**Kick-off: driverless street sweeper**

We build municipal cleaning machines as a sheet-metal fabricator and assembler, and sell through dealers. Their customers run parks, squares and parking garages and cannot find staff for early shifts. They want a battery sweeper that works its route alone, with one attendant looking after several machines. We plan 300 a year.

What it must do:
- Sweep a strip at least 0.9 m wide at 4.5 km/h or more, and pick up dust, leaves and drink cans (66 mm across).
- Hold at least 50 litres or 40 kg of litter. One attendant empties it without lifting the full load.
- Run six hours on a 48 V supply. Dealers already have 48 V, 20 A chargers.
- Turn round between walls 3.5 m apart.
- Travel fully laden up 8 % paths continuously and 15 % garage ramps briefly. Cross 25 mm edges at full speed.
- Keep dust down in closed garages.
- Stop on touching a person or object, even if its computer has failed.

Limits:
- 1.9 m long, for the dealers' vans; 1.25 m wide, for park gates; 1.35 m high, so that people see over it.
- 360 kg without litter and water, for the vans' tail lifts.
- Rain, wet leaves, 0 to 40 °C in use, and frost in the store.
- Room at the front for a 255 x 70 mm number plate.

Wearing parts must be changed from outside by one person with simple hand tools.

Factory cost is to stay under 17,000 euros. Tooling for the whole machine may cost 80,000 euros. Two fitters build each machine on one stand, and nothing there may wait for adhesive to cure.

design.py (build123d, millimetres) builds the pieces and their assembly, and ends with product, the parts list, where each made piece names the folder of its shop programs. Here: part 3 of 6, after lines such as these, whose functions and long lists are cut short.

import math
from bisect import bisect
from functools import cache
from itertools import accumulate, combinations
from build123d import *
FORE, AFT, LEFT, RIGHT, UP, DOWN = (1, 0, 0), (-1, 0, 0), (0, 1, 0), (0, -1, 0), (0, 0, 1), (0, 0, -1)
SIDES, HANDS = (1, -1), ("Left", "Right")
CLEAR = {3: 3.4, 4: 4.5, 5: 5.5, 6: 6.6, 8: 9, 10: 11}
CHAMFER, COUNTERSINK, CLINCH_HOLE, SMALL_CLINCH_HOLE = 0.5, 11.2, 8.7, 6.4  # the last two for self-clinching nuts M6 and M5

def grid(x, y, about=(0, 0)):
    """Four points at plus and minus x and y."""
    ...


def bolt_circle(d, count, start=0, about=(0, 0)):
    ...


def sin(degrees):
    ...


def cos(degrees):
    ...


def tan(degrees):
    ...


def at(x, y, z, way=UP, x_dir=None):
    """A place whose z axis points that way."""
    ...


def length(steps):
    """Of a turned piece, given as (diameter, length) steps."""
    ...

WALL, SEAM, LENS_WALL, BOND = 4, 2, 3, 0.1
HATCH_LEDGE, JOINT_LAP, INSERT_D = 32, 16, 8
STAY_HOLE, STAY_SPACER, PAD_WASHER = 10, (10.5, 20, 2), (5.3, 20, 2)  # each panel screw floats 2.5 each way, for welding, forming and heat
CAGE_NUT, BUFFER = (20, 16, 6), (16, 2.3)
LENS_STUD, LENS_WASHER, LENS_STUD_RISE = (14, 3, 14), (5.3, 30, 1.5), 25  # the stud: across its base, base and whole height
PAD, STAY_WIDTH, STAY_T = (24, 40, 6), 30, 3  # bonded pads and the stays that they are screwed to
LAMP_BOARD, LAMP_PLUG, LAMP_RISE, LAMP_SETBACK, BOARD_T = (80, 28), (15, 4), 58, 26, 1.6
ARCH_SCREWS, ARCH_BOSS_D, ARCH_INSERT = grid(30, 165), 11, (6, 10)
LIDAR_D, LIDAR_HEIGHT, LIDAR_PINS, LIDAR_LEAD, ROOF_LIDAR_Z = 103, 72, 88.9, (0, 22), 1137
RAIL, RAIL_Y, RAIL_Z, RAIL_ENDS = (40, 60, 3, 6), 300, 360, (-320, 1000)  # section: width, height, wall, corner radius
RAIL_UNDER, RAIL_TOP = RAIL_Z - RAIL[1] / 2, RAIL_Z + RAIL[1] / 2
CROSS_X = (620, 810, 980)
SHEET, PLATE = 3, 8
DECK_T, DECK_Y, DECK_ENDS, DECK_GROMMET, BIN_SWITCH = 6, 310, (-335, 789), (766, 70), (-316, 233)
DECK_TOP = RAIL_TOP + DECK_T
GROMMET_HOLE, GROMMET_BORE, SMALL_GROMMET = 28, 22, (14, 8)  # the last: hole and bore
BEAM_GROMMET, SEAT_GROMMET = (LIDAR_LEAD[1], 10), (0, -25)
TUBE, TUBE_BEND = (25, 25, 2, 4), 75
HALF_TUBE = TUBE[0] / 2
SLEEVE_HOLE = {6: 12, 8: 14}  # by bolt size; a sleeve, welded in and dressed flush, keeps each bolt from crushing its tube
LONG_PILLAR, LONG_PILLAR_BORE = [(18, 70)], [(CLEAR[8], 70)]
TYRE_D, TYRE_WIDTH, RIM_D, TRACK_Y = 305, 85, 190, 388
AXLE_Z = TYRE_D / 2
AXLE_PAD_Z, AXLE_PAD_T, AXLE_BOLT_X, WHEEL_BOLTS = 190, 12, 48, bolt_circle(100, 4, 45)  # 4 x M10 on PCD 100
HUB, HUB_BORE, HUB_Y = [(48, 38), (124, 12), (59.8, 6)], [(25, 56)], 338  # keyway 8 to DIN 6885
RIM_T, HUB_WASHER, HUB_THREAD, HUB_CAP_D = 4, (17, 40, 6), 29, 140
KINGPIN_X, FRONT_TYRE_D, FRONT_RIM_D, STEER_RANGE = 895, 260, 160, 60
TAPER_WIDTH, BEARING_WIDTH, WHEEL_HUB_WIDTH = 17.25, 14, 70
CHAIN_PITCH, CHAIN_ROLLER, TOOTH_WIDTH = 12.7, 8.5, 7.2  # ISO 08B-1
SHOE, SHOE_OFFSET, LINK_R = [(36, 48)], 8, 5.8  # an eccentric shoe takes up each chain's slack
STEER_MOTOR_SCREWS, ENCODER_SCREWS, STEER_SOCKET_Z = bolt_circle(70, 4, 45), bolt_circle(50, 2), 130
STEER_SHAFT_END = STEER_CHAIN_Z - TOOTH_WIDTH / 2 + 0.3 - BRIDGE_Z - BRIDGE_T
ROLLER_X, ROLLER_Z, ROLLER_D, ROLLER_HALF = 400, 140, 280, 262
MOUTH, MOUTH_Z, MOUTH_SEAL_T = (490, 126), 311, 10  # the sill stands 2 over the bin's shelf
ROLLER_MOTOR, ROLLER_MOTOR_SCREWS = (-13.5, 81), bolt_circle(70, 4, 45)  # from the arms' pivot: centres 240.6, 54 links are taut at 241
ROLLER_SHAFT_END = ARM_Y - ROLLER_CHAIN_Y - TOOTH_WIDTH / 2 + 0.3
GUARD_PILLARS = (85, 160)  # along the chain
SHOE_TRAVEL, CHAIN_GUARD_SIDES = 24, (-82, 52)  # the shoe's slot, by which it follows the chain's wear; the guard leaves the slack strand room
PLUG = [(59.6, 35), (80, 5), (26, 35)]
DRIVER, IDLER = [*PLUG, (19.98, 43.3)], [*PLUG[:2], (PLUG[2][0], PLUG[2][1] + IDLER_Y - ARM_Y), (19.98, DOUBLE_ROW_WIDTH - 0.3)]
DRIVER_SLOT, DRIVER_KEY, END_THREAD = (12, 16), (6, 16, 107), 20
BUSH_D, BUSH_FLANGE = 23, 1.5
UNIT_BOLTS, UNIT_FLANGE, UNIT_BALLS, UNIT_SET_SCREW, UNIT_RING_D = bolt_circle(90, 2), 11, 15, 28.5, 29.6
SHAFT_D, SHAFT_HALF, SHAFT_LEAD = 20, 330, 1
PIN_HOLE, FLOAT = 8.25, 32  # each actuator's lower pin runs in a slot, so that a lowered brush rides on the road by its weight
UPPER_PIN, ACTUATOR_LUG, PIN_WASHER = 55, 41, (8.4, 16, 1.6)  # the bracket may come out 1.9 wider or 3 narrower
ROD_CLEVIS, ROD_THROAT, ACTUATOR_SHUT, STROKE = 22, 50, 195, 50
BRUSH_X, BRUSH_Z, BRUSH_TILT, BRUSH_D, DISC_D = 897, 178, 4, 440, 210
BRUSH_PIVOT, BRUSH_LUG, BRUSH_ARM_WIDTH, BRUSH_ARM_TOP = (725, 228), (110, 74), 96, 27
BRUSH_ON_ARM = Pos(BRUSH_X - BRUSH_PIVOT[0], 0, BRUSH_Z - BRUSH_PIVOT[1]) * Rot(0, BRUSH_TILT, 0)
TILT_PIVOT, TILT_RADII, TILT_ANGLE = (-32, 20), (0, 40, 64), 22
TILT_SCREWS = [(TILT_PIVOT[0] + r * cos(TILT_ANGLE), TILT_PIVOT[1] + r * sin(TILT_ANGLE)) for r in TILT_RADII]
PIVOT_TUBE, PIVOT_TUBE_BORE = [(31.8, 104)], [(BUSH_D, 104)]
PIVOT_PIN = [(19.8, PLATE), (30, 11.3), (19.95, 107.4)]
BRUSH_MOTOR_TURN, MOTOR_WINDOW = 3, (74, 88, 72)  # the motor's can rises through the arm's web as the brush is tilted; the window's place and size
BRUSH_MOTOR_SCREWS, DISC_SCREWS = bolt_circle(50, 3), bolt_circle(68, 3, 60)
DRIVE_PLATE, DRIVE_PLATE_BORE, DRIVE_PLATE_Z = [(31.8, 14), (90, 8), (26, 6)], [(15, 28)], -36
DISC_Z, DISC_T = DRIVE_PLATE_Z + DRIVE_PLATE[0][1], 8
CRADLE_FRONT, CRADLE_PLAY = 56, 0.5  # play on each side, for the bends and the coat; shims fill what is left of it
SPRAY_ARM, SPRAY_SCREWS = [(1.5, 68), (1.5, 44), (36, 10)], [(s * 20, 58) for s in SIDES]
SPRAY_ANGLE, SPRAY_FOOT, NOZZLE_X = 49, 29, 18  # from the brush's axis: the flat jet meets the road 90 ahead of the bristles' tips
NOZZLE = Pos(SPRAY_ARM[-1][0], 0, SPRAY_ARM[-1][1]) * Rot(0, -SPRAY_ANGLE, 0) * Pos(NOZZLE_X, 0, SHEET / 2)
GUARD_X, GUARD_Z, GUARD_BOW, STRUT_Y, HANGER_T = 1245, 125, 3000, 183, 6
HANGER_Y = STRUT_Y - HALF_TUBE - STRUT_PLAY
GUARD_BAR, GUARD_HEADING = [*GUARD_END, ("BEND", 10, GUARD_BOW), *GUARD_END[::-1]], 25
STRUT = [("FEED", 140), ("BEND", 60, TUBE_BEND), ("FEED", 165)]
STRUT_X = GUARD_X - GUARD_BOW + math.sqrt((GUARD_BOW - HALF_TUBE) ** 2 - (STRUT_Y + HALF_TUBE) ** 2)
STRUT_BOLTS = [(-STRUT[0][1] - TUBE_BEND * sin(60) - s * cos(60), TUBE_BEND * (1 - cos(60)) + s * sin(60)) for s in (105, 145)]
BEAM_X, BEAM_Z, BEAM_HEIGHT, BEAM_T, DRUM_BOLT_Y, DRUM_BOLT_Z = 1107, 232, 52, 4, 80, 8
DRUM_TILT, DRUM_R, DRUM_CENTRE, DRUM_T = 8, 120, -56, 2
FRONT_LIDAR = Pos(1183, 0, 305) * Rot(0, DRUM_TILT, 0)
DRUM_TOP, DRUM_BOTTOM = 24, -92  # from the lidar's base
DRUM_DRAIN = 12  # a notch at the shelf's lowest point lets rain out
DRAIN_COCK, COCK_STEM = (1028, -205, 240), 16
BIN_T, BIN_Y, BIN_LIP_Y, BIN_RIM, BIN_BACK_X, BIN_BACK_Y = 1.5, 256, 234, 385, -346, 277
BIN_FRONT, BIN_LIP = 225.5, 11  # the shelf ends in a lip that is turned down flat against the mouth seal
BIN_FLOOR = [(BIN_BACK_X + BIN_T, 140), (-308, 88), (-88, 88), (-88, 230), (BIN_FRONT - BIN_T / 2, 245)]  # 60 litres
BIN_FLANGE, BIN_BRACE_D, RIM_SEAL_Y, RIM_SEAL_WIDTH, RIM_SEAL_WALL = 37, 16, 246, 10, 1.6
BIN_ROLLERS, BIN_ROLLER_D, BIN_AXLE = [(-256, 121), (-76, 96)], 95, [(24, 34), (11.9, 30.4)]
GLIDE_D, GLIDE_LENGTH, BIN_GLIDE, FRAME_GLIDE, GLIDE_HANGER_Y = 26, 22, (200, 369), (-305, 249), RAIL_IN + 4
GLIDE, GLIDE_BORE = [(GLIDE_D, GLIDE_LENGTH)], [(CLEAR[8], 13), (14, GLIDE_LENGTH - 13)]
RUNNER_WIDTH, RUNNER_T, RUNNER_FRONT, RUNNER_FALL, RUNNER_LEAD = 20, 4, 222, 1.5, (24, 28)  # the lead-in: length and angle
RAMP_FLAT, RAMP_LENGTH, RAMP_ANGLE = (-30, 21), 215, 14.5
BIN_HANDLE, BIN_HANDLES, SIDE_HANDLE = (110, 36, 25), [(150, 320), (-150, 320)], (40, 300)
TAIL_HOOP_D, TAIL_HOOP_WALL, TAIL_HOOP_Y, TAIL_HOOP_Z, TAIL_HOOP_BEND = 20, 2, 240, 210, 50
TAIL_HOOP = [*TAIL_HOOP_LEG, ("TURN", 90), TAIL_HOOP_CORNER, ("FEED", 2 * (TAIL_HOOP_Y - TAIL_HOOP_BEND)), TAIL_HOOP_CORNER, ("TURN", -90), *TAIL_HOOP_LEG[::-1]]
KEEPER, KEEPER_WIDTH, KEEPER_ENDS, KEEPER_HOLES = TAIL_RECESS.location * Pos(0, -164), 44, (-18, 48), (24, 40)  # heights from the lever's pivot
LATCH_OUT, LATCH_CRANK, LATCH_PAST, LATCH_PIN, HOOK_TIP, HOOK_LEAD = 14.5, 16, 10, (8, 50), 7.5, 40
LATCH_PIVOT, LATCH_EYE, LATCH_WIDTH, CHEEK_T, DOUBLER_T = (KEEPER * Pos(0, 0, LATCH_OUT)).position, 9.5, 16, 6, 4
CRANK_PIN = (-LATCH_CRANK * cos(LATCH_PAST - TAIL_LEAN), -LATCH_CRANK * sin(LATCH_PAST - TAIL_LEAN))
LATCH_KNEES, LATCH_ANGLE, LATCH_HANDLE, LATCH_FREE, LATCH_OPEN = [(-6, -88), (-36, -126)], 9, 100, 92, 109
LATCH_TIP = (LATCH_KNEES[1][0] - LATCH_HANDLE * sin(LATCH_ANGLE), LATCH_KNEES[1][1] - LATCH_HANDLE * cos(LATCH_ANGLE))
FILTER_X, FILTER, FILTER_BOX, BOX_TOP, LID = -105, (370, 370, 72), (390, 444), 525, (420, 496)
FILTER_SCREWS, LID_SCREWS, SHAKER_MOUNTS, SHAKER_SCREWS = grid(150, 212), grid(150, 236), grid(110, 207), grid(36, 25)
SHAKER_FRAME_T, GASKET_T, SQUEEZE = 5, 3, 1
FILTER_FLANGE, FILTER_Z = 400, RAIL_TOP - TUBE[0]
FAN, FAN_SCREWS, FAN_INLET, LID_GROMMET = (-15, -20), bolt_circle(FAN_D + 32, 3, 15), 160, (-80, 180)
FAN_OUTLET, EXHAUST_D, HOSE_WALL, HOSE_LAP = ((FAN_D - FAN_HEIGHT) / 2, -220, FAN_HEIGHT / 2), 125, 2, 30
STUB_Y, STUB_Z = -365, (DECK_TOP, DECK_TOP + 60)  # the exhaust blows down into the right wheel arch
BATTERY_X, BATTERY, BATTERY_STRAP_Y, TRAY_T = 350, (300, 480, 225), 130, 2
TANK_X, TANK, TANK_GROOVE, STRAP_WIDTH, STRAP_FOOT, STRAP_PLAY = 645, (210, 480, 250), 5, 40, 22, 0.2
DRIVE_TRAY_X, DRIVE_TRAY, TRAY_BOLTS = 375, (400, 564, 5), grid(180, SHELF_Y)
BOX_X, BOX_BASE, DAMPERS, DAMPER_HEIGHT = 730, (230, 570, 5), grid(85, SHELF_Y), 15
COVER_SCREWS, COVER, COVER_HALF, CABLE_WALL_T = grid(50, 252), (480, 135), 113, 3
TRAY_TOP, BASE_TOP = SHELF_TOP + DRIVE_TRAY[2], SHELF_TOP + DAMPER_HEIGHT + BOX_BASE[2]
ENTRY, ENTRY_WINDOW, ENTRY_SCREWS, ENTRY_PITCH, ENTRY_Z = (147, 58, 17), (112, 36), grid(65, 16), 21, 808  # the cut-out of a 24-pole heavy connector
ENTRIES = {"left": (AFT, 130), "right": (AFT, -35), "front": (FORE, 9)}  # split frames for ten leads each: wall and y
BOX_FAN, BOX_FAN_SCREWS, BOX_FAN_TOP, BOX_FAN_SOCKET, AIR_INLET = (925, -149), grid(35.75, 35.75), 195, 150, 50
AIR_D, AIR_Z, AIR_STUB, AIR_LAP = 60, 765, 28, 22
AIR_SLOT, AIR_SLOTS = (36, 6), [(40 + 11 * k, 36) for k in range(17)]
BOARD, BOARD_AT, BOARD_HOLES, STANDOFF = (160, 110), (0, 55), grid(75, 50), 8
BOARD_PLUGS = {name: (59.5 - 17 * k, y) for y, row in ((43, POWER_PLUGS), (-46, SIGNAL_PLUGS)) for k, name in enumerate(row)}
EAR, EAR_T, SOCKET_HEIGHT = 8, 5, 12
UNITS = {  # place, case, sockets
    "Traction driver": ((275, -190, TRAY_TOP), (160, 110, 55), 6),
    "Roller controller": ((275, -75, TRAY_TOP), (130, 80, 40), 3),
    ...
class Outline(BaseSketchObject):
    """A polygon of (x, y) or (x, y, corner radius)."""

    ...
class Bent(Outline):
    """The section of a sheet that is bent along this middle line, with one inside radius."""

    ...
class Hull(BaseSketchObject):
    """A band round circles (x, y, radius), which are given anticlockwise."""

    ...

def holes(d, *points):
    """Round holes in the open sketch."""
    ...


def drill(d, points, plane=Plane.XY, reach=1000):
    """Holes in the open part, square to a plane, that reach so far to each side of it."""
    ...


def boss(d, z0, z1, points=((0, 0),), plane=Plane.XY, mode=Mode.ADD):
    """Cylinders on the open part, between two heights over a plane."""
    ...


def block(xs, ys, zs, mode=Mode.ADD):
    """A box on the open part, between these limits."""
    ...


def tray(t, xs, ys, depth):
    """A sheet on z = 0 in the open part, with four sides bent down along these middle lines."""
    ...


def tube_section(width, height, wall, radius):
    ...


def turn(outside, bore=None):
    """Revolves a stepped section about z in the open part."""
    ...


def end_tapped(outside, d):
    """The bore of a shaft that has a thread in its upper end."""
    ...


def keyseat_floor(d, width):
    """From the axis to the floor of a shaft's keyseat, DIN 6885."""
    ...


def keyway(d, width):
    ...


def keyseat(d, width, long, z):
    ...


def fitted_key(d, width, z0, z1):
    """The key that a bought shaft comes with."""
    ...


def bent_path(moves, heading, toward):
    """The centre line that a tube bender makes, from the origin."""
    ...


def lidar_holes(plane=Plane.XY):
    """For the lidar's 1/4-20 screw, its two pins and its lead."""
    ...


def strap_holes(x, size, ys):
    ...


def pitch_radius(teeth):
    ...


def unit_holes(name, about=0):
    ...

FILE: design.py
def make_roller_driver():
    """Its slot takes the two lugs in the brush's core."""
    with BuildPart() as part:
        turn(DRIVER, end_tapped(DRIVER, 8))
        keyseat(20, *DRIVER_KEY)
        block((-40, 40), (-DRIVER_SLOT[0] / 2, DRIVER_SLOT[0] / 2), (0, DRIVER_SLOT[1]), Mode.SUBTRACT)
    return part.part


def make_roller_idler():
    with BuildPart() as part:
        turn(IDLER, end_tapped(IDLER, 8))
    return part.part


def make_chain_guard():
    with BuildPart() as part:
        tray(TRAY_T, (-49, 282), CHAIN_GUARD_SIDES, length(LONG_PILLAR) - 2)
        drill(CLEAR[8], [(x, 0) for x in GUARD_PILLARS])
    return part.part


# ================================================================ Side brushes

def make_brush_arm():
    """A channel about its pivot; the curved slots set the brush's tilt."""
    y, top, nose_x, low = (BRUSH_ARM_WIDTH - SHEET) / 2, BRUSH_ARM_TOP, 222, -46

    def on_arm(r, angle):
        p = (BRUSH_ON_ARM * Pos(TILT_PIVOT[0] + r * cos(angle), 0, TILT_PIVOT[1] + r * sin(angle))).position
        return p.X, p.Z

    with BuildPart() as part:
        with BuildSketch(Plane.YZ.offset(-26)):
            Bent(SHEET, (-y, low), (-y, top - SHEET / 2), (y, top - SHEET / 2), (y, low))
        extrude(amount=nose_x + 26)
        with BuildSketch(Plane.XZ):
            Outline((-26, top), (-26, -26, 20), (20, -26, 30), (110, low, 30), (nose_x, low, 8), (nose_x, 4, 8), (nose_x - 6, top - 9, 4), (nose_x - 6, top))
            holes(PIVOT_TUBE[0][0] + 0.3)
            holes(CLEAR[6], on_arm(0, 0))
            for r in TILT_RADII[1:]:
                SlotArc(Edge.make_three_point_arc(*[on_arm(r, TILT_ANGLE + a) for a in (-16, 0, 10)]), CLEAR[6], mode=Mode.SUBTRACT)
        extrude(amount=BRUSH_ARM_WIDTH, both=True, mode=Mode.INTERSECT)
        with BuildSketch():
            with Locations((MOTOR_WINDOW[0], 0)):
                RectangleRounded(*MOTOR_WINDOW[1:], 6)
        extrude(amount=top, mode=Mode.SUBTRACT)
    return part.part


def make_brush_lug():
    """Stands ahead of the motor's window. The rod raises the brush by pulling on the slot's upper end."""
    foot, heel = BRUSH_ARM_TOP - BRUSH_LUG[1], MOTOR_WINDOW[0] + MOTOR_WINDOW[1] / 2 - BRUSH_LUG[0]
    with BuildPart() as part:
        with BuildSketch(Plane.XZ):
            Outline((-12, foot + 6, 8), (heel, foot), (heel + 60, foot), (heel + 60, foot + 5), (14, foot + 14, 10), (12, 13, 10), (-12, 13, 10))
            with Locations((0, -FLOAT / 2)):
                SlotCenterToCenter(FLOAT, PIN_HOLE, rotation=90, mode=Mode.SUBTRACT)
        extrude(amount=PLATE / 2, both=True)
    return part.part


def make_pivot_tube():
    with BuildPart() as part:
        turn(PIVOT_TUBE, PIVOT_TUBE_BORE)
    return part.part


def make_pivot_pin():
    with BuildPart() as part:
        turn(PIVOT_PIN, end_tapped(PIVOT_PIN, 8))
    return part.part


def make_motor_cradle():
    y, z, front, height = (BRUSH_ARM_WIDTH - 3 * SHEET) / 2 - CRADLE_PLAY, SHEET / 2, CRADLE_FRONT - SHEET / 2, 60
    with BuildPart() as part:
        with BuildSketch(Plane.YZ):
            Bent(SHEET, (-y, height), (-y, z), (y, z), (y, height))
        extrude(amount=46, both=True)
        with BuildSketch(Plane.XZ):
            Bent(SHEET, (0, z), (front, z), (front, SPRAY_ARM[0][1]))
        extrude(amount=38, both=True)
        drill(26, [(0, 0)])
        drill(CLEAR[6], BRUSH_MOTOR_SCREWS, Plane.XY.rotated((0, 0, BRUSH_MOTOR_TURN)))
        drill(CLINCH_HOLE, TILT_SCREWS, Plane.XZ)
        drill(CLINCH_HOLE, SPRAY_SCREWS, Plane.YZ)
    return part.part


def make_spray_arm():
    """Its foot is turned up, so that the nozzle points forward over disc and bristles."""
    tip, (y, z) = Vector(SPRAY_ARM[-1]) + Vector(cos(SPRAY_ANGLE), sin(SPRAY_ANGLE)) * SPRAY_FOOT, SPRAY_SCREWS[0]
    with BuildPart() as part:
        with BuildSketch(Plane.XZ):
            Bent(SHEET, *SPRAY_ARM, tip)
        extrude(amount=11, both=True)
        with BuildSketch(Plane.YZ):
            with Locations((0, z)):
                SlotCenterToCenter(2 * y, 2 * (SPRAY_ARM[0][1] - z))
            holes(CLEAR[6], *SPRAY_SCREWS)
        extrude(amount=SHEET)
        drill(8, [(0, 0)], Plane(NOZZLE), 2 * SHEET)
    return part.part


def make_drive_plate():
    with BuildPart() as part:
        turn(DRIVE_PLATE, DRIVE_PLATE_BORE)
        keyway(15, 5)
        drill(6, DISC_SCREWS)
    return part.part


# ================================================================ Guard bar and lidar drum

GUARD_START = Plane((0, 0, 0), x_dir=(sin(GUARD_HEADING), -cos(GUARD_HEADING), 0), z_dir=(cos(GUARD_HEADING), sin(GUARD_HEADING), 0))


def guard_path():
    return bent_path(GUARD_BAR, GUARD_START.z_dir, -GUARD_START.x_dir)


def make_guard_bar():
    with BuildPart() as part:
        with BuildSketch(GUARD_START):
            tube_section(*TUBE)
        sweep(path=guard_path())
        drill(CLEAR[6], [((guard_path() @ 0.5).Y + STRUT_Y, 0)], Plane.YZ)  # for the safety edge's lead
    return part.part


def make_guard_strut():
    with BuildPart() as part:
        with BuildSketch(Plane.YZ):
            tube_section(*TUBE)
        sweep(path=bent_path(STRUT, AFT, UP))
        drill(SLEEVE_HOLE[8], STRUT_BOLTS, Plane.XZ)
    return part.part


def make_guard_hanger():
    """Hangs from the front cross member, about the middle of whose underside it is drawn"""
    low, high = (BEAM_Z + s * BEAM_HEIGHT / 2 - RAIL_UNDER for s in (-1, 1))
    with BuildPart() as part:
        with BuildSketch(Plane.XZ):
            Outline((20, 0), (-55, 0, 5), (-55, -50, 20), (-12, low, 20), (76, low), (76, high), (34, high, 15))
            holes(CLEAR[8], *[(STRUT_X + x - CROSS_X[2], GUARD_Z + z - RAIL_UNDER) for x, z in STRUT_BOLTS])
        extrude(amount=HANGER_T / 2, both=True)
    return part.part


def make_front_beam():
    y, x = HANGER_Y + BEAM_T / 2, -BEAM_T / 2
    with BuildPart() as part:
        with BuildSketch():
            Bent(BEAM_T, (-84, -y), (x, -y), (x, y), (-84, y), r=44)
        extrude(amount=BEAM_HEIGHT / 2, both=True)
        drill(CLEAR[8], [(DRUM_BOLT_Y, DRUM_BOLT_Z), (-DRUM_BOLT_Y, DRUM_BOLT_Z)], Plane.YZ)
        drill(SMALL_GROMMET[0], [BEAM_GROMMET], Plane.YZ)
    return part.part


def make_cock_tab():
    """Welded to the front beam's side; drawn about the drain cock."""
    root = -DRAIN_COCK[1] - HANGER_Y - BEAM_T
    with BuildPart() as part:
        with BuildSketch():
            Outline((root, -14), (root, 14), (-14, 14, 13), (-14, -14, 13))
            holes(12.5)
        extrude(amount=-SHEET)
    return part.part


DRUM_BACK = Pos(BEAM_X, 0, BEAM_Z)


def drum_rear(z):
    """Where the face of the upright back plate lies at this height of the leaning drum."""
    return (BEAM_X + BEAM_T - FRONT_LIDAR.position.X - z * sin(DRUM_TILT)) / cos(DRUM_TILT)


def make_drum_wall():
    with BuildPart() as part:
        with BuildSketch(Plane.XY.offset(DRUM_BOTTOM)):
            with Locations((DRUM_CENTRE - 100, 0)):
                SlotCenterToCenter(200, 2 * DRUM_R)
                SlotCenterToCenter(200, 2 * (DRUM_R - DRUM_T), mode=Mode.SUBTRACT)
        extrude(amount=DRUM_TOP - DRUM_BOTTOM)
        split(bisect_by=Plane((drum_rear(0), 0, 0), z_dir=(cos(DRUM_TILT), 0, sin(DRUM_TILT))))
    return part.part


def drum_plate(top, t):
    """A half-round plate that fits inside the drum's wall, under this height."""
    r, rear = DRUM_R - DRUM_T - 0.1, drum_rear(top - t)
    with BuildSketch(Plane.XY.offset(top)) as plate:
        with Locations((DRUM_CENTRE - 100, 0)):
            SlotCenterToCenter(200, 2 * r)
        split(bisect_by=Plane.YZ.offset(rear))
    extrude(plate.sketch, -t)


def make_drum_lid():
    with BuildPart() as part:
        drum_plate(DRUM_TOP, DRUM_T)
        drill(LIDAR_D + 4, [(0, 0)])
    return part.part


def make_drum_shelf():
    with BuildPart() as part:
        drum_plate(0, SHEET)
        lidar_holes()
        drill(DRUM_DRAIN, [(DRUM_CENTRE + DRUM_R - DRUM_T, 0)])
    return part.part


def make_drum_back():
    low, top = ((FRONT_LIDAR * Pos(drum_rear(z), 0, z)).position.Z - BEAM_Z for z in (DRUM_BOTTOM, DRUM_TOP))
    with BuildPart() as part:
        with BuildSketch(Plane.YZ):
            Outline((-DRUM_R, low), (DRUM_R, low), (DRUM_R, top), (-DRUM_R, top))
            holes(CLEAR[8], (DRUM_BOLT_Y, DRUM_BOLT_Z), (-DRUM_BOLT_Y, DRUM_BOLT_Z))
            holes(SMALL_GROMMET[0], BEAM_GROMMET)
        extrude(amount=BEAM_T)
    return part.part


# ================================================================ Bin

def make_bin_floor():
    (rear, knee), *_, (front, high) = BIN_FLOOR
    with BuildPart() as part:
        with BuildSketch(Plane.XZ):
            Bent(BIN_T, (rear + BIN_T / 2, knee + 30), (rear + BIN_T / 2, knee), *BIN_FLOOR[1:], (front, high - BIN_LIP))
        extrude(amount=BIN_Y - BIN_T, both=True)
    return part.part


def handle_holes(*points, mode=Mode.SUBTRACT):
    with Locations(*points):
        RectangleRounded(BIN_HANDLE[0] + 0.6, BIN_HANDLE[1] + 0.6, 8, mode=mode)


def make_left_bin_side():
    """Its lip turns in and meets the rim seal"""
    (rear, knee), (chamfer_x, low), (step, _), (_, shelf), (_, high) = BIN_FLOOR
    y, z, lap, (ear_x, ear_z), ear = BIN_Y - BIN_T / 2, BIN_RIM + BIN_T / 2, 3, BIN_ROLLERS[1], 16
    with BuildPart() as part:
        with BuildSketch(Plane.XZ.offset(-BIN_Y)):
            Outline((rear, BIN_RIM - 8), (rear, knee - 4), (chamfer_x - 1, low - lap), (ear_x + ear, ear_z - ear, 14), (ear_x + ear, ear_z + ear, 14),
                    (step + lap, ear_z + 3 * ear, 14), (step + lap, shelf - lap, 3), (BIN_FRONT, high - BIN_LIP), (BIN_FRONT, BIN_RIM - 8))
            handle_holes(SIDE_HANDLE)
        extrude(amount=BIN_T, dir=RIGHT)
        with BuildSketch(Plane.YZ.offset(BIN_FRONT)):
            Bent(BIN_T, (y, BIN_RIM - 20), (y, z), (BIN_LIP_Y, z))
        extrude(amount=BIN_FRONT - rear - BIN_FLANGE, dir=AFT)
        drill(CLEAR[8], [BIN_GLIDE], Plane.XZ)
    return part.part


def make_right_bin_side():
    with BuildPart() as part:
        add(make_left_bin_side())
        mirror(about=Plane.XZ, mode=Mode.REPLACE)
    return part.part


def make_bin_back():
    """The bin switch senses its flange."""
    x, z = BIN_T / 2, BIN_RIM + BIN_T / 2
    with BuildPart() as part:
        with BuildSketch(Plane.XZ):
            Bent(BIN_T, (x, BIN_FLOOR[0][1] + 5), (x, z), (BIN_FLANGE, z))
        extrude(amount=BIN_BACK_Y, both=True)
        with BuildSketch(Plane.YZ):
            handle_holes(*BIN_HANDLES, mode=Mode.ADD)
        extrude(amount=BIN_T, mode=Mode.SUBTRACT)
    return part.part


def make_tail_hoop():
    """The bin's tow handle: welded up its back, it stands in the tail's recess with 25 of room for the fingers."""
    with BuildPart() as part:
        with BuildSketch():
            Circle(TAIL_HOOP_D / 2)
            holes(TAIL_HOOP_D - 2 * TAIL_HOOP_WALL)
        sweep(path=bent_path(TAIL_HOOP, UP, FORE))
    return part.part


def make_bin_brace():
    """Runs across the bin from axle to axle and takes their bending"""
    with BuildPart() as part:
        with BuildSketch(Plane.YZ):
            Circle(BIN_BRACE_D / 2)
        extrude(amount=BIN_Y - BIN_T, both=True)
    return part.part


def make_latch_doubler():
    """Behind the latch, which holds the bin against its seal"""
    with BuildPart() as part:
        with BuildSketch(Plane.YZ):
            RectangleRounded(110, 200, 10, align=(Align.CENTER, Align.MAX))
        extrude(amount=DOUBLER_T)
    return part.part

def make_bin_runner():
    """Welded along a rail, with its rear end turned down as a lead-in; drawn about the glide that lies on it"""
    z, rear, (long, angle) = -(GLIDE_D + RUNNER_T) / 2, RAIL_ENDS[0] - BIN_GLIDE[0], RUNNER_LEAD
    with BuildPart() as part:
        with BuildSketch(Plane.XZ):
            Bent(RUNNER_T, (rear - long * cos(angle), z - long * sin(angle)), (rear, z), (RUNNER_FRONT - BIN_GLIDE[0], z))
        extrude(amount=RUNNER_WIDTH / 2, both=True)
    return part.part


def make_bin_ramp():
    """Welded to the bin's side, just steep enough for friction to brake a full bin; drawn about the glide that it lies on"""
    z, (rear, knee) = (GLIDE_D + SHEET) / 2, RAMP_FLAT
    with BuildPart() as part:
        with BuildSketch(Plane.XZ):
            Bent(SHEET, (rear, z), (knee, z), (knee + RAMP_LENGTH * cos(RAMP_ANGLE), z + RAMP_LENGTH * sin(RAMP_ANGLE)))
        extrude(amount=GLIDE_LENGTH / 2, both=True)
    return part.part


def make_glide():
    with BuildPart() as part:
        turn(GLIDE, GLIDE_BORE)
    return part.part


def make_glide_hanger():
    """Hangs from a rail's rear end"""
    half, top = FRAME_GLIDE[0] - RAIL_ENDS[0], RAIL_UNDER - FRAME_GLIDE[1]
    with BuildPart() as part:
        with BuildSketch(Plane.XZ):
            Outline((-half, -half, 12), (half, -half, 12), (3 * half, top), (-half, top))
            holes(CLEAR[8])
        extrude(amount=HANGER_T / 2, both=True)
    return part.part


def make_bin_axle():
    with BuildPart() as part:
        turn(BIN_AXLE, end_tapped(BIN_AXLE, 6))
    return part.part


def make_latch_cheek():
    """Welded to the bin's back; drawn about the lever's pivot."""
    back, top, low = BIN_BACK_X - LATCH_PIVOT.X, BIN_RIM - 2 - LATCH_PIVOT.Z, LATCH_KNEES[0][1]
    with BuildPart() as part:
        with BuildSketch(Plane.XZ):
            Circle(LATCH_EYE)
            Outline((back, 0), (-LATCH_EYE, 0), (-LATCH_EYE, -10, 8), (-17, top, 15), (-17, low + 25, 15), (0, low, 3), (back, low))
            holes(PIN_HOLE)
        extrude(amount=CHEEK_T / 2, both=True)
    return part.part


def make_latch_lever():
    """The seals' push and its own weight hold its heel against the bin's back."""
    (x, z), heel = LATCH_KNEES[0], 10
    with BuildPart() as part:
        with BuildSketch(Plane.XZ):
            Hull((0, 0, LATCH_EYE), (*CRANK_PIN, LATCH_EYE - 1))
            Bent(LATCH_WIDTH, (x, 0), *LATCH_KNEES, LATCH_TIP)
            with Locations((BIN_BACK_X - LATCH_PIVOT.X - heel, z + 2 * heel)):
                Circle(heel)
            holes(PIN_HOLE)
            holes(LATCH_PIN[0], CRANK_PIN)
        extrude(amount=PLATE / 2, both=True)
    return part.part


def make_keeper():
    """A channel on the apron. Its sides are hooks, whose sloping tips lead the crank pin down behind them."""
    y, (low, top), r = (KEEPER_WIDTH - SHEET) / 2, KEEPER_ENDS, LATCH_PIN[0] / 2
    face, floor, side = LATCH_OUT + LATCH_CRANK + r, -r - 3.5, 17
    with BuildPart() as part:
        with BuildSketch(Plane.XZ.offset(-top)):
            Bent(SHEET, (-y, face + 10), (-y, SHEET / 2), (y, SHEET / 2), (y, face + 10))
        extrude(amount=top - low)
        with BuildSketch(Plane.YZ):
            Outline((low, 0), (top, 0), (top, side, 3), (LATCH_CRANK + r + 3, side, 2), (LATCH_CRANK + r + 3, 7, 3), (floor, 7, 7), (floor, face, 2),
                    (2, face, 3), (HOOK_TIP, face + (HOOK_TIP - 2) * tan(HOOK_LEAD), 1), (HOOK_TIP - 1, face + 10, 2), (low, face + 10, 8))
        extrude(amount=KEEPER_WIDTH, both=True, mode=Mode.INTERSECT)
        drill(CLEAR[5], [(0, v) for v in KEEPER_HOLES])
    return part.part


def make_keeper_bracket():
    """Stands on the deck behind the apron; drawn about the point of the deck's top under the keeper"""
    t, floor = 5, Plane(Pos(-KEEPER.position.X, 0, -DECK_TOP) * KEEPER)
    middle = floor.offset(-WALL - t / 2)
    knee, top = (middle.from_local_coords((0, v)) for v in ((t / 2 - middle.origin.Z) / middle.y_dir.Z, KEEPER_ENDS[1] + 2))
    with BuildPart() as part:
        with BuildSketch(Plane.XZ):
            Bent(t, (top.X, top.Z), (knee.X, knee.Z), (knee.X + 30, t / 2))
        extrude(amount=30, both=True)
        drill(5, [(0, v) for v in KEEPER_HOLES], floor, 12)
    return part.part


def make_mouth_seal():
    """The bin's lip and the front edges of its sides squeeze it by 35 %, with 170 N."""
    with BuildPart() as part:
        with BuildSketch(Plane.YZ):
            Rectangle(2 * BIN_Y + 6, 2 * (RAIL_TOP - MOUTH_Z))
            RectangleRounded(*MOUTH, 15, mode=Mode.SUBTRACT)
        extrude(amount=-MOUTH_SEAL_T)
    return part.part


def make_rim_seal():
    """A hollow profile under the deck. The bin's lips rise to it over the last 60 mm of their way and squeeze it by 30 %, with 80 N."""
    rear, height = DECK_ENDS[0] + 1 + RIM_SEAL_WIDTH / 2, RAIL_TOP - BIN_RIM
    with BuildPart() as part:
        with BuildLine():
            FilletPolyline((RUNNER_FRONT, RIM_SEAL_Y), (rear, RIM_SEAL_Y), (rear, -RIM_SEAL_Y), (RUNNER_FRONT, -RIM_SEAL_Y), radius=12)
        with BuildSketch(Plane((RUNNER_FRONT, RIM_SEAL_Y, -height / 2), x_dir=LEFT, z_dir=FORE)):
            SlotOverall(RIM_SEAL_WIDTH, height)
            SlotOverall(RIM_SEAL_WIDTH - 2 * RIM_SEAL_WALL, height - 2 * RIM_SEAL_WALL, mode=Mode.SUBTRACT)
        sweep()
    return part.part


# ================================================================ Filter box, battery, tank and trays

def filter_wall(long, flange, screws=()):
    """Its outer face lies at y = 0, its flange points to +y."""
    top = BOX_TOP - DECK_TOP - SHEET / 2
    with BuildPart() as part:
        with BuildSketch(Plane.YZ):
            Bent(SHEET, (-SHEET / 2, 0), (-SHEET / 2, top), (flange, top))
        extrude(amount=long / 2, both=True)
        if screws:
            drill(CLINCH_HOLE, [(x, y - FILTER_BOX[1] / 2) for x, y in screws])
    return part.part


def make_filter_side():
    return filter_wall(LID[0], (LID[1] - FILTER_BOX[1]) / 2, LID_SCREWS[:2])


def make_filter_end():
    return filter_wall(FILTER_BOX[1] - 2 * SHEET, (LID[0] - FILTER_BOX[0]) / 2)


def make_lid_gasket():
    with BuildPart() as part:
        with BuildSketch():
            RectangleRounded(*LID, 6)
            RectangleRounded(*FILTER_BOX, 6, mode=Mode.SUBTRACT)
            holes(13, *LID_SCREWS)
        extrude(amount=-GASKET_T)
    return part.part


def make_filter_lid():
    with BuildPart() as part:
        with BuildSketch():
            RectangleRounded(*LID, 6)
            holes(CLEAR[6], *LID_SCREWS)
            holes(GROMMET_HOLE, LID_GROMMET)
            with Locations(FAN):
                holes(FAN_INLET)
                holes(CLINCH_HOLE, *FAN_SCREWS)
        extrude(amount=SHEET)
    return part.part


def stub(d, long):
    with BuildPart() as part:
        with BuildSketch(Plane.YZ):
            Circle(d / 2)
            holes(d - 2 * TRAY_T)
        extrude(amount=long)
    return part.part


def make_exhaust_stub():
    """Welded onto the deck's right edge, it leads the fan's air out of the body."""
    return stub(EXHAUST_D, STUB_Z[1] - STUB_Z[0])


def make_filter_gasket():
    with BuildPart() as part:
        with BuildSketch():
            RectangleRounded(FILTER_FLANGE, FILTER_FLANGE, 6)
            RectangleRounded(FILTER[0] + 4, FILTER[1] + 4, 4, mode=Mode.SUBTRACT)
        extrude(amount=-GASKET_T)
    return part.part


def make_filter_clamp():
    """Holds the filter up under the deck, where a hand reaches it once the bin is out; its sleeves set the gasket's squeeze."""
    with BuildPart() as part:
        with BuildSketch():
            RectangleRounded(FILTER_FLANGE, 2 * FILTER_SCREWS[0][1] + 24, 8)
            RectangleRounded(FILTER[0] - 24, FILTER[1] - 24, 8, mode=Mode.SUBTRACT)
            holes(CLEAR[6], *FILTER_SCREWS)
        extrude(amount=-SHEET)
    return part.part


def make_shaker_frame():
    """Stands on rubber mounts, which keep it pressed into the filter's soft rim, and shakes it."""
    with BuildPart() as part:
        with BuildSketch():
            RectangleRounded(FILTER[0] - 90, 2 * SHAKER_MOUNTS[0][1] + 18, 8)
            holes(64, *grid(88, 130), *grid(88, 45), (0, 130), (0, -130))
            holes(CLEAR[6], *SHAKER_MOUNTS)
            holes(4, *SHAKER_SCREWS)
        extrude(amount=SHAKER_FRAME_T)
    return part.part


def make_battery_tray():
    y = BATTERY[1] / 2 + 2 * TRAY_T
    with BuildPart() as part:
        with BuildSketch(Plane.YZ):
            Bent(TRAY_T, (-y, 25), (-y, TRAY_T / 2), (y, TRAY_T / 2), (y, 25))
        extrude(amount=BATTERY[0] / 2 - 5, both=True)
    return part.part


def strap(long, height):
    x, low, top = (long + TRAY_T) / 2 + STRAP_PLAY, TRAY_T / 2, height + TRAY_T / 2
    foot = long / 2 + 1.5 * STRAP_FOOT
    with BuildPart() as part:
        with BuildSketch(Plane.XZ):
            Bent(TRAY_T, (-foot, low), (-x, low), (-x, top), (x, top), (x, low), (foot, low))
        extrude(amount=STRAP_WIDTH / 2, both=True)
        drill(CLEAR[6], strap_holes(0, (long,), (0,)))
    return part.part


def make_battery_strap():
    return strap(BATTERY[0], BATTERY[2] + TRAY_T)


def make_tank_strap():
    return strap(TANK[0], TANK[2] - TANK_GROOVE)


def make_drive_tray():
    """Carries the drivers and leads their heat into the upper frame."""
    with BuildPart() as part:
        with BuildSketch():
            RectangleRounded(*DRIVE_TRAY[:2], 10)
        extrude(amount=DRIVE_TRAY[2])
        drill(CLEAR[6], TRAY_BOLTS)
        drill(4, [p for name, unit in UNITS.items() if unit[0][2] == TRAY_TOP for p in unit_holes(name, DRIVE_TRAY_X)])
    return part.part


def make_electronics_base():
    with BuildPart() as part:
        with BuildSketch():
            RectangleRounded(*BOX_BASE[:2], 10)
            holes(CLEAR[6], *DAMPERS)
            holes(4, *COVER_SCREWS, *unit_holes("Computer", BOX_X), *unit_holes("Router", BOX_X))
            with Locations(BOARD_AT):
                holes(3, *BOARD_HOLES)
        extrude(amount=BOX_BASE[2])
    return part.part


def make_electronics_cover():
    """Goes over the two cable walls, and lifts off without moving a lead of theirs."""
    y, top, foot, low = COVER[0] / 2, COVER[1], COVER_SCREWS[0][1] + 9, TRAY_T / 2
    with BuildPart() as part:
        with BuildSketch(Plane.YZ):
            Bent(TRAY_T, (-foot, low), (-y, low), (-y, top), (y, top), (y, low), (foot, low))
        extrude(amount=COVER_HALF, both=True)
        drill(CLEAR[4], COVER_SCREWS)
    return part.part


def port(name, k=None):
    """The top of a unit's socket, or a plug of the vehicle board."""
    if name in BOARD_PLUGS:
        return Vector(BOX_X + BOARD_AT[0], BOARD_AT[1], BASE_TOP) + (*BOARD_PLUGS[name], STANDOFF + BOARD_T)
    return Vector(UNITS[name][0]) + (*unit_sockets(name)[k], UNITS[name][1][2] + SOCKET_HEIGHT)


def entry_cell(column, row):
    """Across and up from the middle of an entry frame."""
    return column * ENTRY_PITCH, row * ENTRY_PITCH / 2


def cable_wall(end):
    """In the open sketch: a wall that is welded to the base, with windows that the plugs pass through."""
    y, top = (COVER[0] - TRAY_T) / 2 - 0.5, COVER[1] - TRAY_T / 2 - 0.5
    Outline((-y, 0), (y, 0), (y, top, TRAY_T), (-y, top, TRAY_T))
    with Locations(*[(across, ENTRY_Z - BASE_TOP) for way, across in ENTRIES.values() if way == end]):
        RectangleRounded(*ENTRY_WINDOW, 3, mode=Mode.SUBTRACT)
        holes(CLEAR[5], *ENTRY_SCREWS)


def make_rear_cable_wall():
    with BuildPart() as part:
        with BuildSketch(Plane.YZ):
            cable_wall(AFT)
            with Locations(*AIR_SLOTS):
                SlotOverall(*AIR_SLOT, rotation=90, mode=Mode.SUBTRACT)
        extrude(amount=CABLE_WALL_T)
    return part.part


def make_front_cable_wall():
    with BuildPart() as part:
        with BuildSketch(Plane.YZ):
            cable_wall(FORE)
            holes(AIR_D + 0.4, (BOX_FAN[1], AIR_Z - BASE_TOP))
        extrude(amount=-CABLE_WALL_T)
    return part.part


def make_air_stub():
    return stub(AIR_D, AIR_STUB)


def make_vehicle_board():
    with BuildPart() as part:
        with BuildSketch():
            Rectangle(*BOARD)
            holes(3.2, *BOARD_HOLES)
        extrude(amount=BOARD_T)
    return part.part


# ================================================================ Standard parts

def shank(d, long, top=0):
    with Locations((0, 0, top)):
        Cylinder(d / 2, long + top - 0.12 * min(d, 5), align=(Align.CENTER, Align.CENTER, Align.MAX))
    with Locations((0, 0, -long)):
        Cone(d / 2 - 0.12 * min(d, 5), d / 2, 0.12 * min(d, 5), align=(Align.CENTER, Align.CENTER, Align.MIN))


def hexagon(flats, z0, z1, mode=Mode.ADD):
    with BuildSketch(Plane.XY.offset(z0)) as section:
        RegularPolygon(flats / 2, 6, major_radius=False)
    extrude(section.sketch, z1 - z0, mode=mode)


@cache
def make_cap_screw(d, long):
    """ISO 4762."""
    head, key = {3: (5.5, 2.5), 4: (7, 3), 5: (8.5, 4), 6: (10, 5), 6.35: (9.5, 4.8), 8: (13, 6)}[d]
    with BuildPart() as part:
        boss(head, 0, d)
        chamfer(part.edges().sort_by(Axis.Z)[-1], d / 12)
        shank(d, long)
        hexagon(key, 0.45 * d, d, Mode.SUBTRACT)
    return part.part


@cache
def make_button_screw(d, long):
    """ISO 7380."""
    head, key = {5: (9.5, 3), 6: (10.5, 4), 8: (14, 5)}[d]
    with BuildPart() as part:
        with BuildSketch(Plane.XZ):
            Outline((0, 0), (head / 2, 0), (head / 2, 0.08 * d), (0.36 * head, 0.4 * d, 0.5 * head), (0.2 * head + 0.4, 0.55 * d), (0, 0.55 * d))
        revolve()
        shank(d, long)
        hexagon(key, 0.2 * d, d, Mode.SUBTRACT)
    return part.part


@cache
def make_sunk_screw(d, long):
    """ISO 10642."""
    with BuildPart() as part:
        Cone(d / 2, 1.12 * d, 0.62 * d, align=(Align.CENTER, Align.CENTER, Align.MAX))
        shank(d, long, -0.62 * d)
        hexagon(3, -0.44 * d, 0, Mode.SUBTRACT)
    return part.part


FLATS = {5: 8, 6: 10, 8: 13, 10: 16, 12: 18, 16: 24}


@cache
def make_hex_bolt(d, long):
    """ISO 4017."""
    with BuildPart() as part:
        hexagon(FLATS[d], 0, {8: 5.3, 10: 6.4}[d])
        shank(d, long)
    return part.part


@cache
def make_lock_nut(d):
    """ISO 7040."""
    height = {5: 4.7, 6: 5.2, 8: 6.8, 10: 8.4, 16: 14.8}[d]
    with BuildPart() as part:
        hexagon(FLATS[d], 0, height)
        with Locations((0, 0, height + 0.15 * d)):
            Cone(0.47 * FLATS[d], 0.4 * FLATS[d], 0.3 * d)
        drill(d, [(0, 0)])
    return part.part


@cache
def make_nut(d, height):
    """ISO 4032 or ISO 4035."""
    with BuildPart() as part:
        hexagon(FLATS[d], 0, height)
        drill(d, [(0, 0)])
    return part.part


@cache
def make_clinch_nut(d=6):
    across, height, hole = {5: (8.7, 2, SMALL_CLINCH_HOLE), 6: (11, 4, CLINCH_HOLE)}[d]
    with BuildPart() as part:
        boss(across, 0, height)
        boss(hole, -0.9, 0)
        drill(d, [(0, 0)])
    return part.part


@cache
def make_ring(bore, d, height):
    """A washer, a bearing's ring or a seal."""
    with BuildPart() as part:
        boss(d, 0, height)
        drill(bore, [(0, 0)])
    return part.part


def make_taper_cone():
    """Of a 30206, with its rollers; its back lies at z = 0."""
    with BuildPart() as part:
        with BuildSketch(Plane.XZ):
            Outline((15, 0), (22, 0), (22, 2), (28.3, 2), (24.8, 16), (15, 16))
        revolve()
    return part.part


def make_taper_cup():
    with BuildPart() as part:
        with BuildSketch(Plane.XZ):
            Outline((28.05, 3.25), (31, 3.25), (31, TAPER_WIDTH), (24.55, TAPER_WIDTH))
        revolve()
    return part.part


def make_flange_unit():
    """The housing of a UCFL 204 with its outer ring, whose ball seat takes up 2 degrees; the seat is not drawn"""
    with BuildPart() as part:
        with BuildSketch():
            for bolt in UNIT_BOLTS:
                Hull((0, 0, 30), (*bolt, 11.5))
            holes(12, *UNIT_BOLTS)
        extrude(amount=UNIT_FLANGE)
        boss(58, 0, 25)
        drill(UNIT_RING_D + 0.6, [(0, 0)])
        drill(40, [(0, 0)], Plane.XY.offset(UNIT_BALLS), 3)
    return part.part


def set_screw_seats():
    """Where a flange unit's two set screws bear on the shaft."""
    return [Rot(0, 0, s * 60) * at(SHAFT_D / 2, 0, UNIT_SET_SCREW, FORE) for s in SIDES]


def make_unit_ring():
    """With its row of balls, drawn as a ring"""
    with BuildPart() as part:
        boss(UNIT_RING_D, 2.3, 33.3)
        boss(39.8, UNIT_BALLS - 2.95, UNIT_BALLS + 2.95)
        drill(SHAFT_D + 0.02, [(0, 0)])
        for seat in set_screw_seats():
            drill(6, [(0, 0)], Plane(seat), 6)
    return part.part


def make_set_screw():
    """ISO 4026 M6 x 6."""
    with BuildPart() as part:
        shank(6, 6)
        hexagon(3, -2.3, 0, Mode.SUBTRACT)
    return part.part


def make_dowel(d, long):
    """ISO 2338, m6."""
    with BuildPart() as part:
        turn([(d + 0.015, long)])
    return part.part


def make_slotted_nut():
    """KMK 5."""
    with BuildPart() as part:
        boss(38, 0, 9)
        drill(25, [(0, 0)])
        with PolarLocations(19, 4):
            Box(4, 5, 20, mode=Mode.SUBTRACT)
    return part.part


def make_key(d, width, long, z):
    """DIN 6885 A, as it lies in its shaft."""
    with BuildPart() as part:
        with BuildSketch(Plane.YZ.offset(keyseat_floor(d, width))):
            with Locations((0, z)):
                SlotOverall(long, width + 0.03, rotation=90)  # tight in its P9 seat
        extrude(amount={6: 6, 8: 7}[width])
    return part.part


def make_magnet():
    with BuildPart() as part:
        boss(6, 0, 3)
    return part.part


def make_bush():
    with BuildPart() as part:
        boss(30, 0, BUSH_FLANGE)
        boss(BUSH_D + 0.08, -PLATE, 0)
        drill(SHAFT_D + 0.1, [(0, 0)])
    return part.part


def make_clevis_pin(grip):
    """About the middle of its grip, with a groove for a DIN 6799 clip."""
    with BuildPart() as part:
        boss(14, grip / 2, grip / 2 + 3)
        boss(8, -grip / 2 - 0.1, grip / 2)
        boss(6, -grip / 2 - 1, 0)
        boss(8, -grip / 2 - 3, -grip / 2 - 0.85)
    return part.part


def make_pin_clip():
    with BuildPart() as part:
        with BuildSketch():
            Circle(6)
            holes(6)
            Outline((0, -2.6), (7, -2.6), (7, 2.6), (0, 2.6), mode=Mode.SUBTRACT)
        extrude(amount=0.7)
    return part.part


def make_hatch_insert():
    with BuildPart() as part:
        boss(INSERT_D + 0.08, -4.3, -0.3)
        boss(11, -5.8, -4.3)
        drill(5, [(0, 0)])
    return part.part


def make_cage_nut():
    with BuildPart() as part:
        Box(*CAGE_NUT, align=(Align.CENTER, Align.CENTER, Align.MIN))
        drill(5, [(0, 0)])
    return part.part


def make_canopy_buffer():
    with BuildPart() as part:
        boss(BUFFER[0], 0, BUFFER[1])
        boss(STAY_HOLE + 0.3, 0.5 - STAY_T, 0)
    return part.part


def make_standoff():
    with BuildPart() as part:
        hexagon(5.5, 0, STANDOFF)
        shank(3, 5)
        boss(3, 2, STANDOFF, mode=Mode.SUBTRACT)
    return part.part


def make_damper():
    with BuildPart() as part:
        boss(20, 0, DAMPER_HEIGHT)
        for z in (0, DAMPER_HEIGHT):
            drill(6, [(0, 0)], Plane.XY.offset(z), 6)
    return part.part


def make_shaker_mount():
    with BuildPart() as part:
        boss(20, 0, DAMPER_HEIGHT)
        shank(6, DECK_T)
        drill(6, [(0, 0)], Plane.XY.offset(DAMPER_HEIGHT), 6)
    return part.part


def make_grommet(t, hole, bore):
    with BuildPart() as part:
        boss(hole, 0, t)
        boss(hole + 3, -2, 0)
        boss(hole + 6, t, t + 2)
        drill(bore, [(0, 0)])
    return part.part


def make_star_knob(d, long):
    """DIN 6336 with a stud."""
    across, neck, height = {6: (32, 14, 20), 8: (40, 18, 25)}[d]
    with BuildPart() as part:
        boss(neck, 0, height / 2)
        boss(across, height / 2, height)
        drill(10, bolt_circle(across + 4, 6))
        shank(d, long)
    return part.part


def make_lens_stud():
    across, base, height = LENS_STUD
    with BuildPart() as part:
        boss(across, -base, 0)
        shank(5, height)
    return part.part


def make_arch_insert():
    with BuildPart() as part:
        boss(ARCH_INSERT[0], -ARCH_INSERT[1], 0)
        drill(5, [(0, 0)])
    return part.part


def make_sprocket(teeth, bore, key, hub):
    """ISO 08B, bored and keyed; the hub is a list of (diameter, from, to) about the middle of the teeth."""
    r, seat = pitch_radius(teeth), CHAIN_ROLLER / 2 + 0.15
    with BuildPart() as part:
        with BuildSketch():
            Circle(r + 2.6)
            with PolarLocations(r, teeth):
                Hull((0, 0, seat), (7, 0, seat + 3.7), mode=Mode.SUBTRACT)
        extrude(amount=TOOTH_WIDTH / 2, both=True)
        for step in hub:
            boss(*step)
        drill(bore, [(0, 0)])
        keyway(bore, key)
    return part.part


def make_chain(teeth, centres):
    """Round a large sprocket at the origin and a small one on the x axis."""
    (large, small), wraps = map(pitch_radius, teeth), []
    leave = math.degrees(math.acos((large - small) / centres))
    for x, r, count, start, end in ((0, large, teeth[0], leave, 360 - leave), (centres, small, teeth[1], -leave, leave)):
        wraps.append([Vector(x + r * cos(a), r * sin(a)) for k in range(-count, count) if start - 180 / count <= (a := 360 * k / count) <= end + 180 / count])
    pins = []
    for wrap, following in zip(wraps, wraps[::-1]):
        run = following[0] - wrap[-1]
        pins += wrap + [wrap[-1] + run * k / n for n in [round(run.length / CHAIN_PITCH)] for k in range(1, n)]
    with BuildPart() as part:
        with BuildSketch(Plane.XY.offset(3.9), Plane.XY.offset(-6.9)):
            Hull((0, 0, large + 4), (centres, 0, small + 4))
            Hull((0, 0, large - 4), (centres, 0, small - 4), mode=Mode.SUBTRACT)
            with Locations(*pins):
                Circle(LINK_R)
        extrude(amount=3)
        boss(CHAIN_ROLLER, -3.9, 3.9, [tuple(p)[:2] for p in pins])
    return part.part


# ================================================================ Bought units

def socket(points, plane, d=14):
    """Keyed round sockets on the open part."""
    boss(d, -1, SOCKET_HEIGHT, points, plane)
    with Locations(*[plane.location * Pos(x, y + d / 2, SOCKET_HEIGHT / 2) for x, y in points]):
        Box(2, 2, SOCKET_HEIGHT)


ALONG_Y = Plane((0, 0, 0), x_dir=FORE, z_dir=LEFT)
TRACTION_MOTOR, TRACTION_SOCKETS = (105, 10), (150, 180, 120)
BRAKE_FACE, BRAKE_LEVER_T, BRAKE_LEVER_ANGLE, BRAKE_RELEASE = 238, 4, 135, 30


def make_transaxle():
    """Differential, gearbox, motor with brake and encoder, and axle tubes with their pads."""
    with BuildPart() as part:
        with BuildSketch(ALONG_Y):
            Hull((0, 0, 72), (*TRACTION_MOTOR, 58))
        extrude(amount=45, both=True)
        fillet(part.faces().filter_by(Axis.Y).edges(), 12)
        boss(50, 3 - HUB_Y, HUB_Y - 3, plane=ALONG_Y)
        boss(76, -80, 80, plane=ALONG_Y)
        for d, y0, y1 in ((110, 40, 200), (96, 200, BRAKE_FACE), (58, BRAKE_FACE, 258), (70, BRAKE_FACE + BRAKE_LEVER_T + 0.2, 248)):
            boss(d, y0, y1, [TRACTION_MOTOR], ALONG_Y)
        stops = [bolt_circle(88, 1, -BRAKE_LEVER_ANGLE + a, TRACTION_MOTOR)[0] for a in (-13.2, BRAKE_RELEASE + 13.2)]
        boss(6, BRAKE_FACE, BRAKE_FACE + BRAKE_LEVER_T, stops, ALONG_Y)
        socket([(y, -TRACTION_MOTOR[1]) for y in TRACTION_SOCKETS], Plane.YZ.offset(TRACTION_MOTOR[0] + 54), 18)
        for s in SIDES:
            block((-62, 62), (s * RAIL_Y - 25, s * RAIL_Y + 25), (AXLE_PAD_Z - AXLE_Z - 12, AXLE_PAD_Z - AXLE_Z))
            block((-28, 28), (s * RAIL_Y - 25, s * RAIL_Y + 25), (0, AXLE_PAD_Z - AXLE_Z))
        drill(CLEAR[10], grid(AXLE_BOLT_X, RAIL_Y))
        for s in SIDES:
            boss(30.1, s * 60, s * HUB_Y, plane=ALONG_Y, mode=Mode.SUBTRACT)
    return part.part


def make_brake_lever():
    """Lies under the bin's shelf, about the motor's axis. Pulled up, its cam holds the brake off and bars the bin's way in"""
    knee = Vector(cos(BRAKE_LEVER_ANGLE), sin(BRAKE_LEVER_ANGLE)) * 85
    with BuildPart() as part:
        with BuildSketch(Plane.XZ):
            Circle(38)
            Bent(14, (0, 0), knee, (-165, knee.Y))
            holes(58.2)
        extrude(amount=-BRAKE_LEVER_T)
    return part.part


HUB_END = HUB_Y + length(HUB)


def make_half_shaft():
    with BuildPart() as part:
        boss(30, 60.1, HUB_Y)
        boss(25, HUB_Y, HUB_END - 1)
        boss(16, HUB_Y, HUB_END + HUB_THREAD)
        fitted_key(25, 8, HUB_Y + 8, HUB_Y + 48)
    return part.part


def tyre(d, rim):
    r, half = d / 2, TYRE_WIDTH / 2
    with BuildPart() as part:
        with BuildSketch(Plane.XZ):
            Outline((rim / 2, 6 - half), (rim / 2 + 22, -half, 30), (r, 2 - half, 17), (r, half - 2, 17), (rim / 2 + 22, half, 30), (rim / 2, half - 6))
            with Locations(*[(r, z) for z in (-18, -6, 6, 18)]):
                Rectangle(8, 3, mode=Mode.SUBTRACT)
            with Locations(*grid(7, half, (rim / 2 + 27, 0))):
                Rectangle(2, 4, mode=Mode.SUBTRACT)  # rings on the sidewalls
        revolve()
    return part.part


def make_rear_tyre():
    return tyre(TYRE_D, RIM_D)


def make_front_tyre():
    return tyre(FRONT_TYRE_D, FRONT_RIM_D)


def make_rear_rim():
    r, half = RIM_D / 2, TYRE_WIDTH / 2 - 4
    with BuildPart() as part:
        with BuildSketch(Plane.XZ):
            Outline((30, 0), (r - 5, 0), (r - 4, -half), (r, -half), (r, half, 2), (r - 7, half, 3), (r - 11, 22, 4), (r - 19, 20, 4), (r - 24, RIM_T, 5), (30, RIM_T))
        revolve()
        drill(CLEAR[10], WHEEL_BOLTS)
    return part.part


def make_hub_cap():
    """Covers the wheel's bolts; drawn from the face on which the hub's nut bears."""
    r = HUB_CAP_D / 2
    with BuildPart() as part:
        with BuildSketch(Plane.XZ):
            Outline((11.5, 1), (17, 1), (17, 9), (r - 6, 6, 3), (r - 2.5, -2), (r, -2), (r - 4, 8, 5), (18, 11), (17, 20, 2), (11.5, 20))
        revolve()
        hexagon(FLATS[16] - 0.06, 0, 16, Mode.SUBTRACT)
    return part.part


def make_front_rim():
    r, half, hub = FRONT_RIM_D / 2, TYRE_WIDTH / 2 - 5, WHEEL_HUB_WIDTH / 2
    seat = 46.98 / 2  # 47 N7; the axle holds each ring against its shoulder
    side = [(20, hub - BEARING_WIDTH), (seat, hub - BEARING_WIDTH), (seat, hub), (31, hub), (33, 5, 6), (r - 6, 5, 6), (r - 4, half), (r, half)]
    with BuildPart() as part:
        with BuildSketch(Plane.XZ):
            Outline(*side, *[(x, -z, *rest) for x, z, *rest in side[::-1]])
        revolve()
    return part.part


def make_steering_motor():
    with BuildPart() as part:
        boss(80, 0, 90)
        boss(50, -3, 0)
        with BuildSketch(Plane.XY.offset(90)):
            RectangleRounded(60, 60, 7)
        extrude(amount=100)
        socket([(0, STEER_SOCKET_Z)], Plane.XZ.offset(30))
        boss(25.1, -3, 40, mode=Mode.SUBTRACT)
        drill(6, STEER_MOTOR_SCREWS, reach=14)
    return part.part


def gearbox_shaft(end, seat):
    """From the gearbox's flange: a keyed seat of 20 with a thread in its end."""
    with BuildPart() as part:
        boss(25, end + seat, 39.9)
        boss(20, end, 0)
        fitted_key(20, 6, end + 1, end + seat - 1)
        boss(8, end, end + END_THREAD, mode=Mode.SUBTRACT)
    return part.part


def make_steering_motor_shaft():
    return gearbox_shaft(STEER_SHAFT_END, 21.3)


def make_angle_sensor():
    with BuildPart() as part:
        with BuildSketch():
            SlotOverall(62, 36)
            holes(CLEAR[4], *ENCODER_SCREWS)
        extrude(amount=EAR_T)
        boss(30, -7, 22)
        socket([(0, 0)], Plane.XY.offset(22), 12)
    return part.part


def make_roller_motor():
    with BuildPart() as part:
        boss(80, 0, 84)
        boss(76, 84, 215)
        chamfer(part.edges().sort_by(Axis.Z)[-1], 4)
        boss(50, -3, 0)
        socket([(0, 0)], Plane.XY.offset(215), 18)
        boss(25.1, -3, 40, mode=Mode.SUBTRACT)
        drill(6, ROLLER_MOTOR_SCREWS, reach=14)
    return part.part


def make_roller_motor_shaft():
    return gearbox_shaft(ROLLER_SHAFT_END, 24.3)


def make_roller_core():
    with BuildPart() as part:
        boss(76, -ROLLER_HALF, ROLLER_HALF)
        drill(60, [(0, 0)])
        chamfer(part.edges().filter_by(GeomType.CIRCLE).sort_by(SortBy.RADIUS)[:2], 4)
        floor = ROLLER_HALF - PLUG[0][1] + DRIVER_SLOT[1]
        for s in SIDES:
            block((s * 18, s * 32), (-5.9, 5.9), (floor - 30, floor - 1))
    return part.part


def make_roller_bristles():
    """Eight rows of tufts, set in a vee whose ends lead, so that it carries litter to the middle."""
    tufts, tip = 13, ROLLER_D / 2 - 0.5
    pitch = 2 * ROLLER_HALF / tufts
    with BuildPart() as part:
        boss(82, -ROLLER_HALF, ROLLER_HALF)
        for k in range(tufts):
            with BuildSketch(Plane.XY.offset(k * pitch + 1 - ROLLER_HALF)):
                with PolarLocations(0, 8, start_angle=-5 * abs(k - tufts // 2)):
                    Outline((39, -3), (tip, -10), (tip, 10), (39, 3))
            extrude(amount=pitch - 2)
        drill(76, [(0, 0)])
    return part.part


def make_actuator():
    """About its upper pin."""
    with BuildPart() as part:
        with BuildSketch(Plane.XY.offset(-48)):
            with Locations((-20, 0)):
                SlotOverall(78, 40)
        extrude(amount=32)
        with BuildSketch(Plane.XZ):
            Outline((-11, -18), (11, -18), (11, 11, 10), (-11, 11, 10))
            holes(8.1)
        extrude(amount=ACTUATOR_LUG / 2, both=True)
        boss(32, -140, -48)
        boss(36, -118, -48, [(-39, 0)])
        socket([(-40, 0)], Plane.XY.offset(-16), 10)
        boss(20.1, -140, -50, mode=Mode.SUBTRACT)
    return part.part


def make_actuator_rod():
    with BuildPart() as part:
        with BuildSketch(Plane.XZ):
            Outline((-10, -10, 9), (10, -10, 9), (10, ROD_THROAT + 5), (-10, ROD_THROAT + 5))
            holes(8.1)
        extrude(amount=ROD_CLEVIS / 2, both=True)
        block((-11, 11), (-4.2, 4.2), (-11, ROD_THROAT), Mode.SUBTRACT)
        boss(20, ROD_THROAT + 5, ACTUATOR_SHUT - 52)
    return part.part


def make_brush_motor():
    with BuildPart() as part:
        boss(72, 0, 52)
        fillet(part.edges().sort_by(Axis.Z)[-1], 8)
        boss(30, -45, 20, [(18, 28)], Plane.YZ)
        boss(54, -140, -42, [(12, 28)], Plane.YZ)
        socket([(-97, -24)], Plane.XY.offset(34), 10)
        block((-107, -87), (-32, 0), (22, 34))
        boss(20.1, 0, 30, mode=Mode.SUBTRACT)
        drill(6, BRUSH_MOTOR_SCREWS, reach=11)
    return part.part


def make_brush_motor_shaft():
    end = DRIVE_PLATE_Z + 0.3
    with BuildPart() as part:
        boss(20, DRIVE_PLATE_Z + length(DRIVE_PLATE), SHEET + 29.9)
        boss(15, end, 0)
        fitted_key(15, 5, end + 3, end + 23)
        boss(6, end, end + 16, mode=Mode.SUBTRACT)
    return part.part


DISC_UNDERSIDE = [(72, -16), (DISC_D / 2 - 3, -16)]


def make_brush_disc():
    r = DISC_D / 2
    with BuildPart() as part:
        with BuildSketch(Plane.XZ):
            Outline((16, 0), (16, -DISC_T), (62, -DISC_T), (68, -16), (r, -16), (r, -11, 3), (76, 0, 30))
            holes(4, (66, 0))  # the ring on its top
        revolve()
        drill(CLEAR[6], DISC_SCREWS)
    return part.part


def make_brush_bristles():
    """A cone of tufts whose front tips touch the ground."""
    r = BRUSH_D / 2
    low = (r * sin(BRUSH_TILT) - BRUSH_Z + 0.3) / cos(BRUSH_TILT) - DISC_Z
    with BuildPart() as part:
        with BuildSketch(Plane.XZ):
            Outline(*DISC_UNDERSIDE, (r, low), (r - 42, low))
        revolve()
        with BuildSketch():
            with PolarLocations(0, 60, start_angle=3):
                Outline((DISC_D / 2 + 2, -0.3), (r + 5, -2.5), (r + 5, 2.5), (DISC_D / 2 + 2, 0.3))
        extrude(amount=low, mode=Mode.SUBTRACT)
    return part.part


def make_nozzle():
    with BuildPart() as part:
        boss(6, -10, 0)
        boss(8, -8, 0)
        hexagon(12, 0, 8)
        boss(10, 8, 20)
        drill(2, [(0, 0)])
    return part.part


def make_safety_edge():
    with BuildPart() as part:
        with BuildSketch(GUARD_START):
            Outline((HALF_TUBE, -12), (HALF_TUBE + 19, -12, 11), (HALF_TUBE + 19, 12, 11), (HALF_TUBE, 12))
        sweep(path=guard_path())
    return part.part
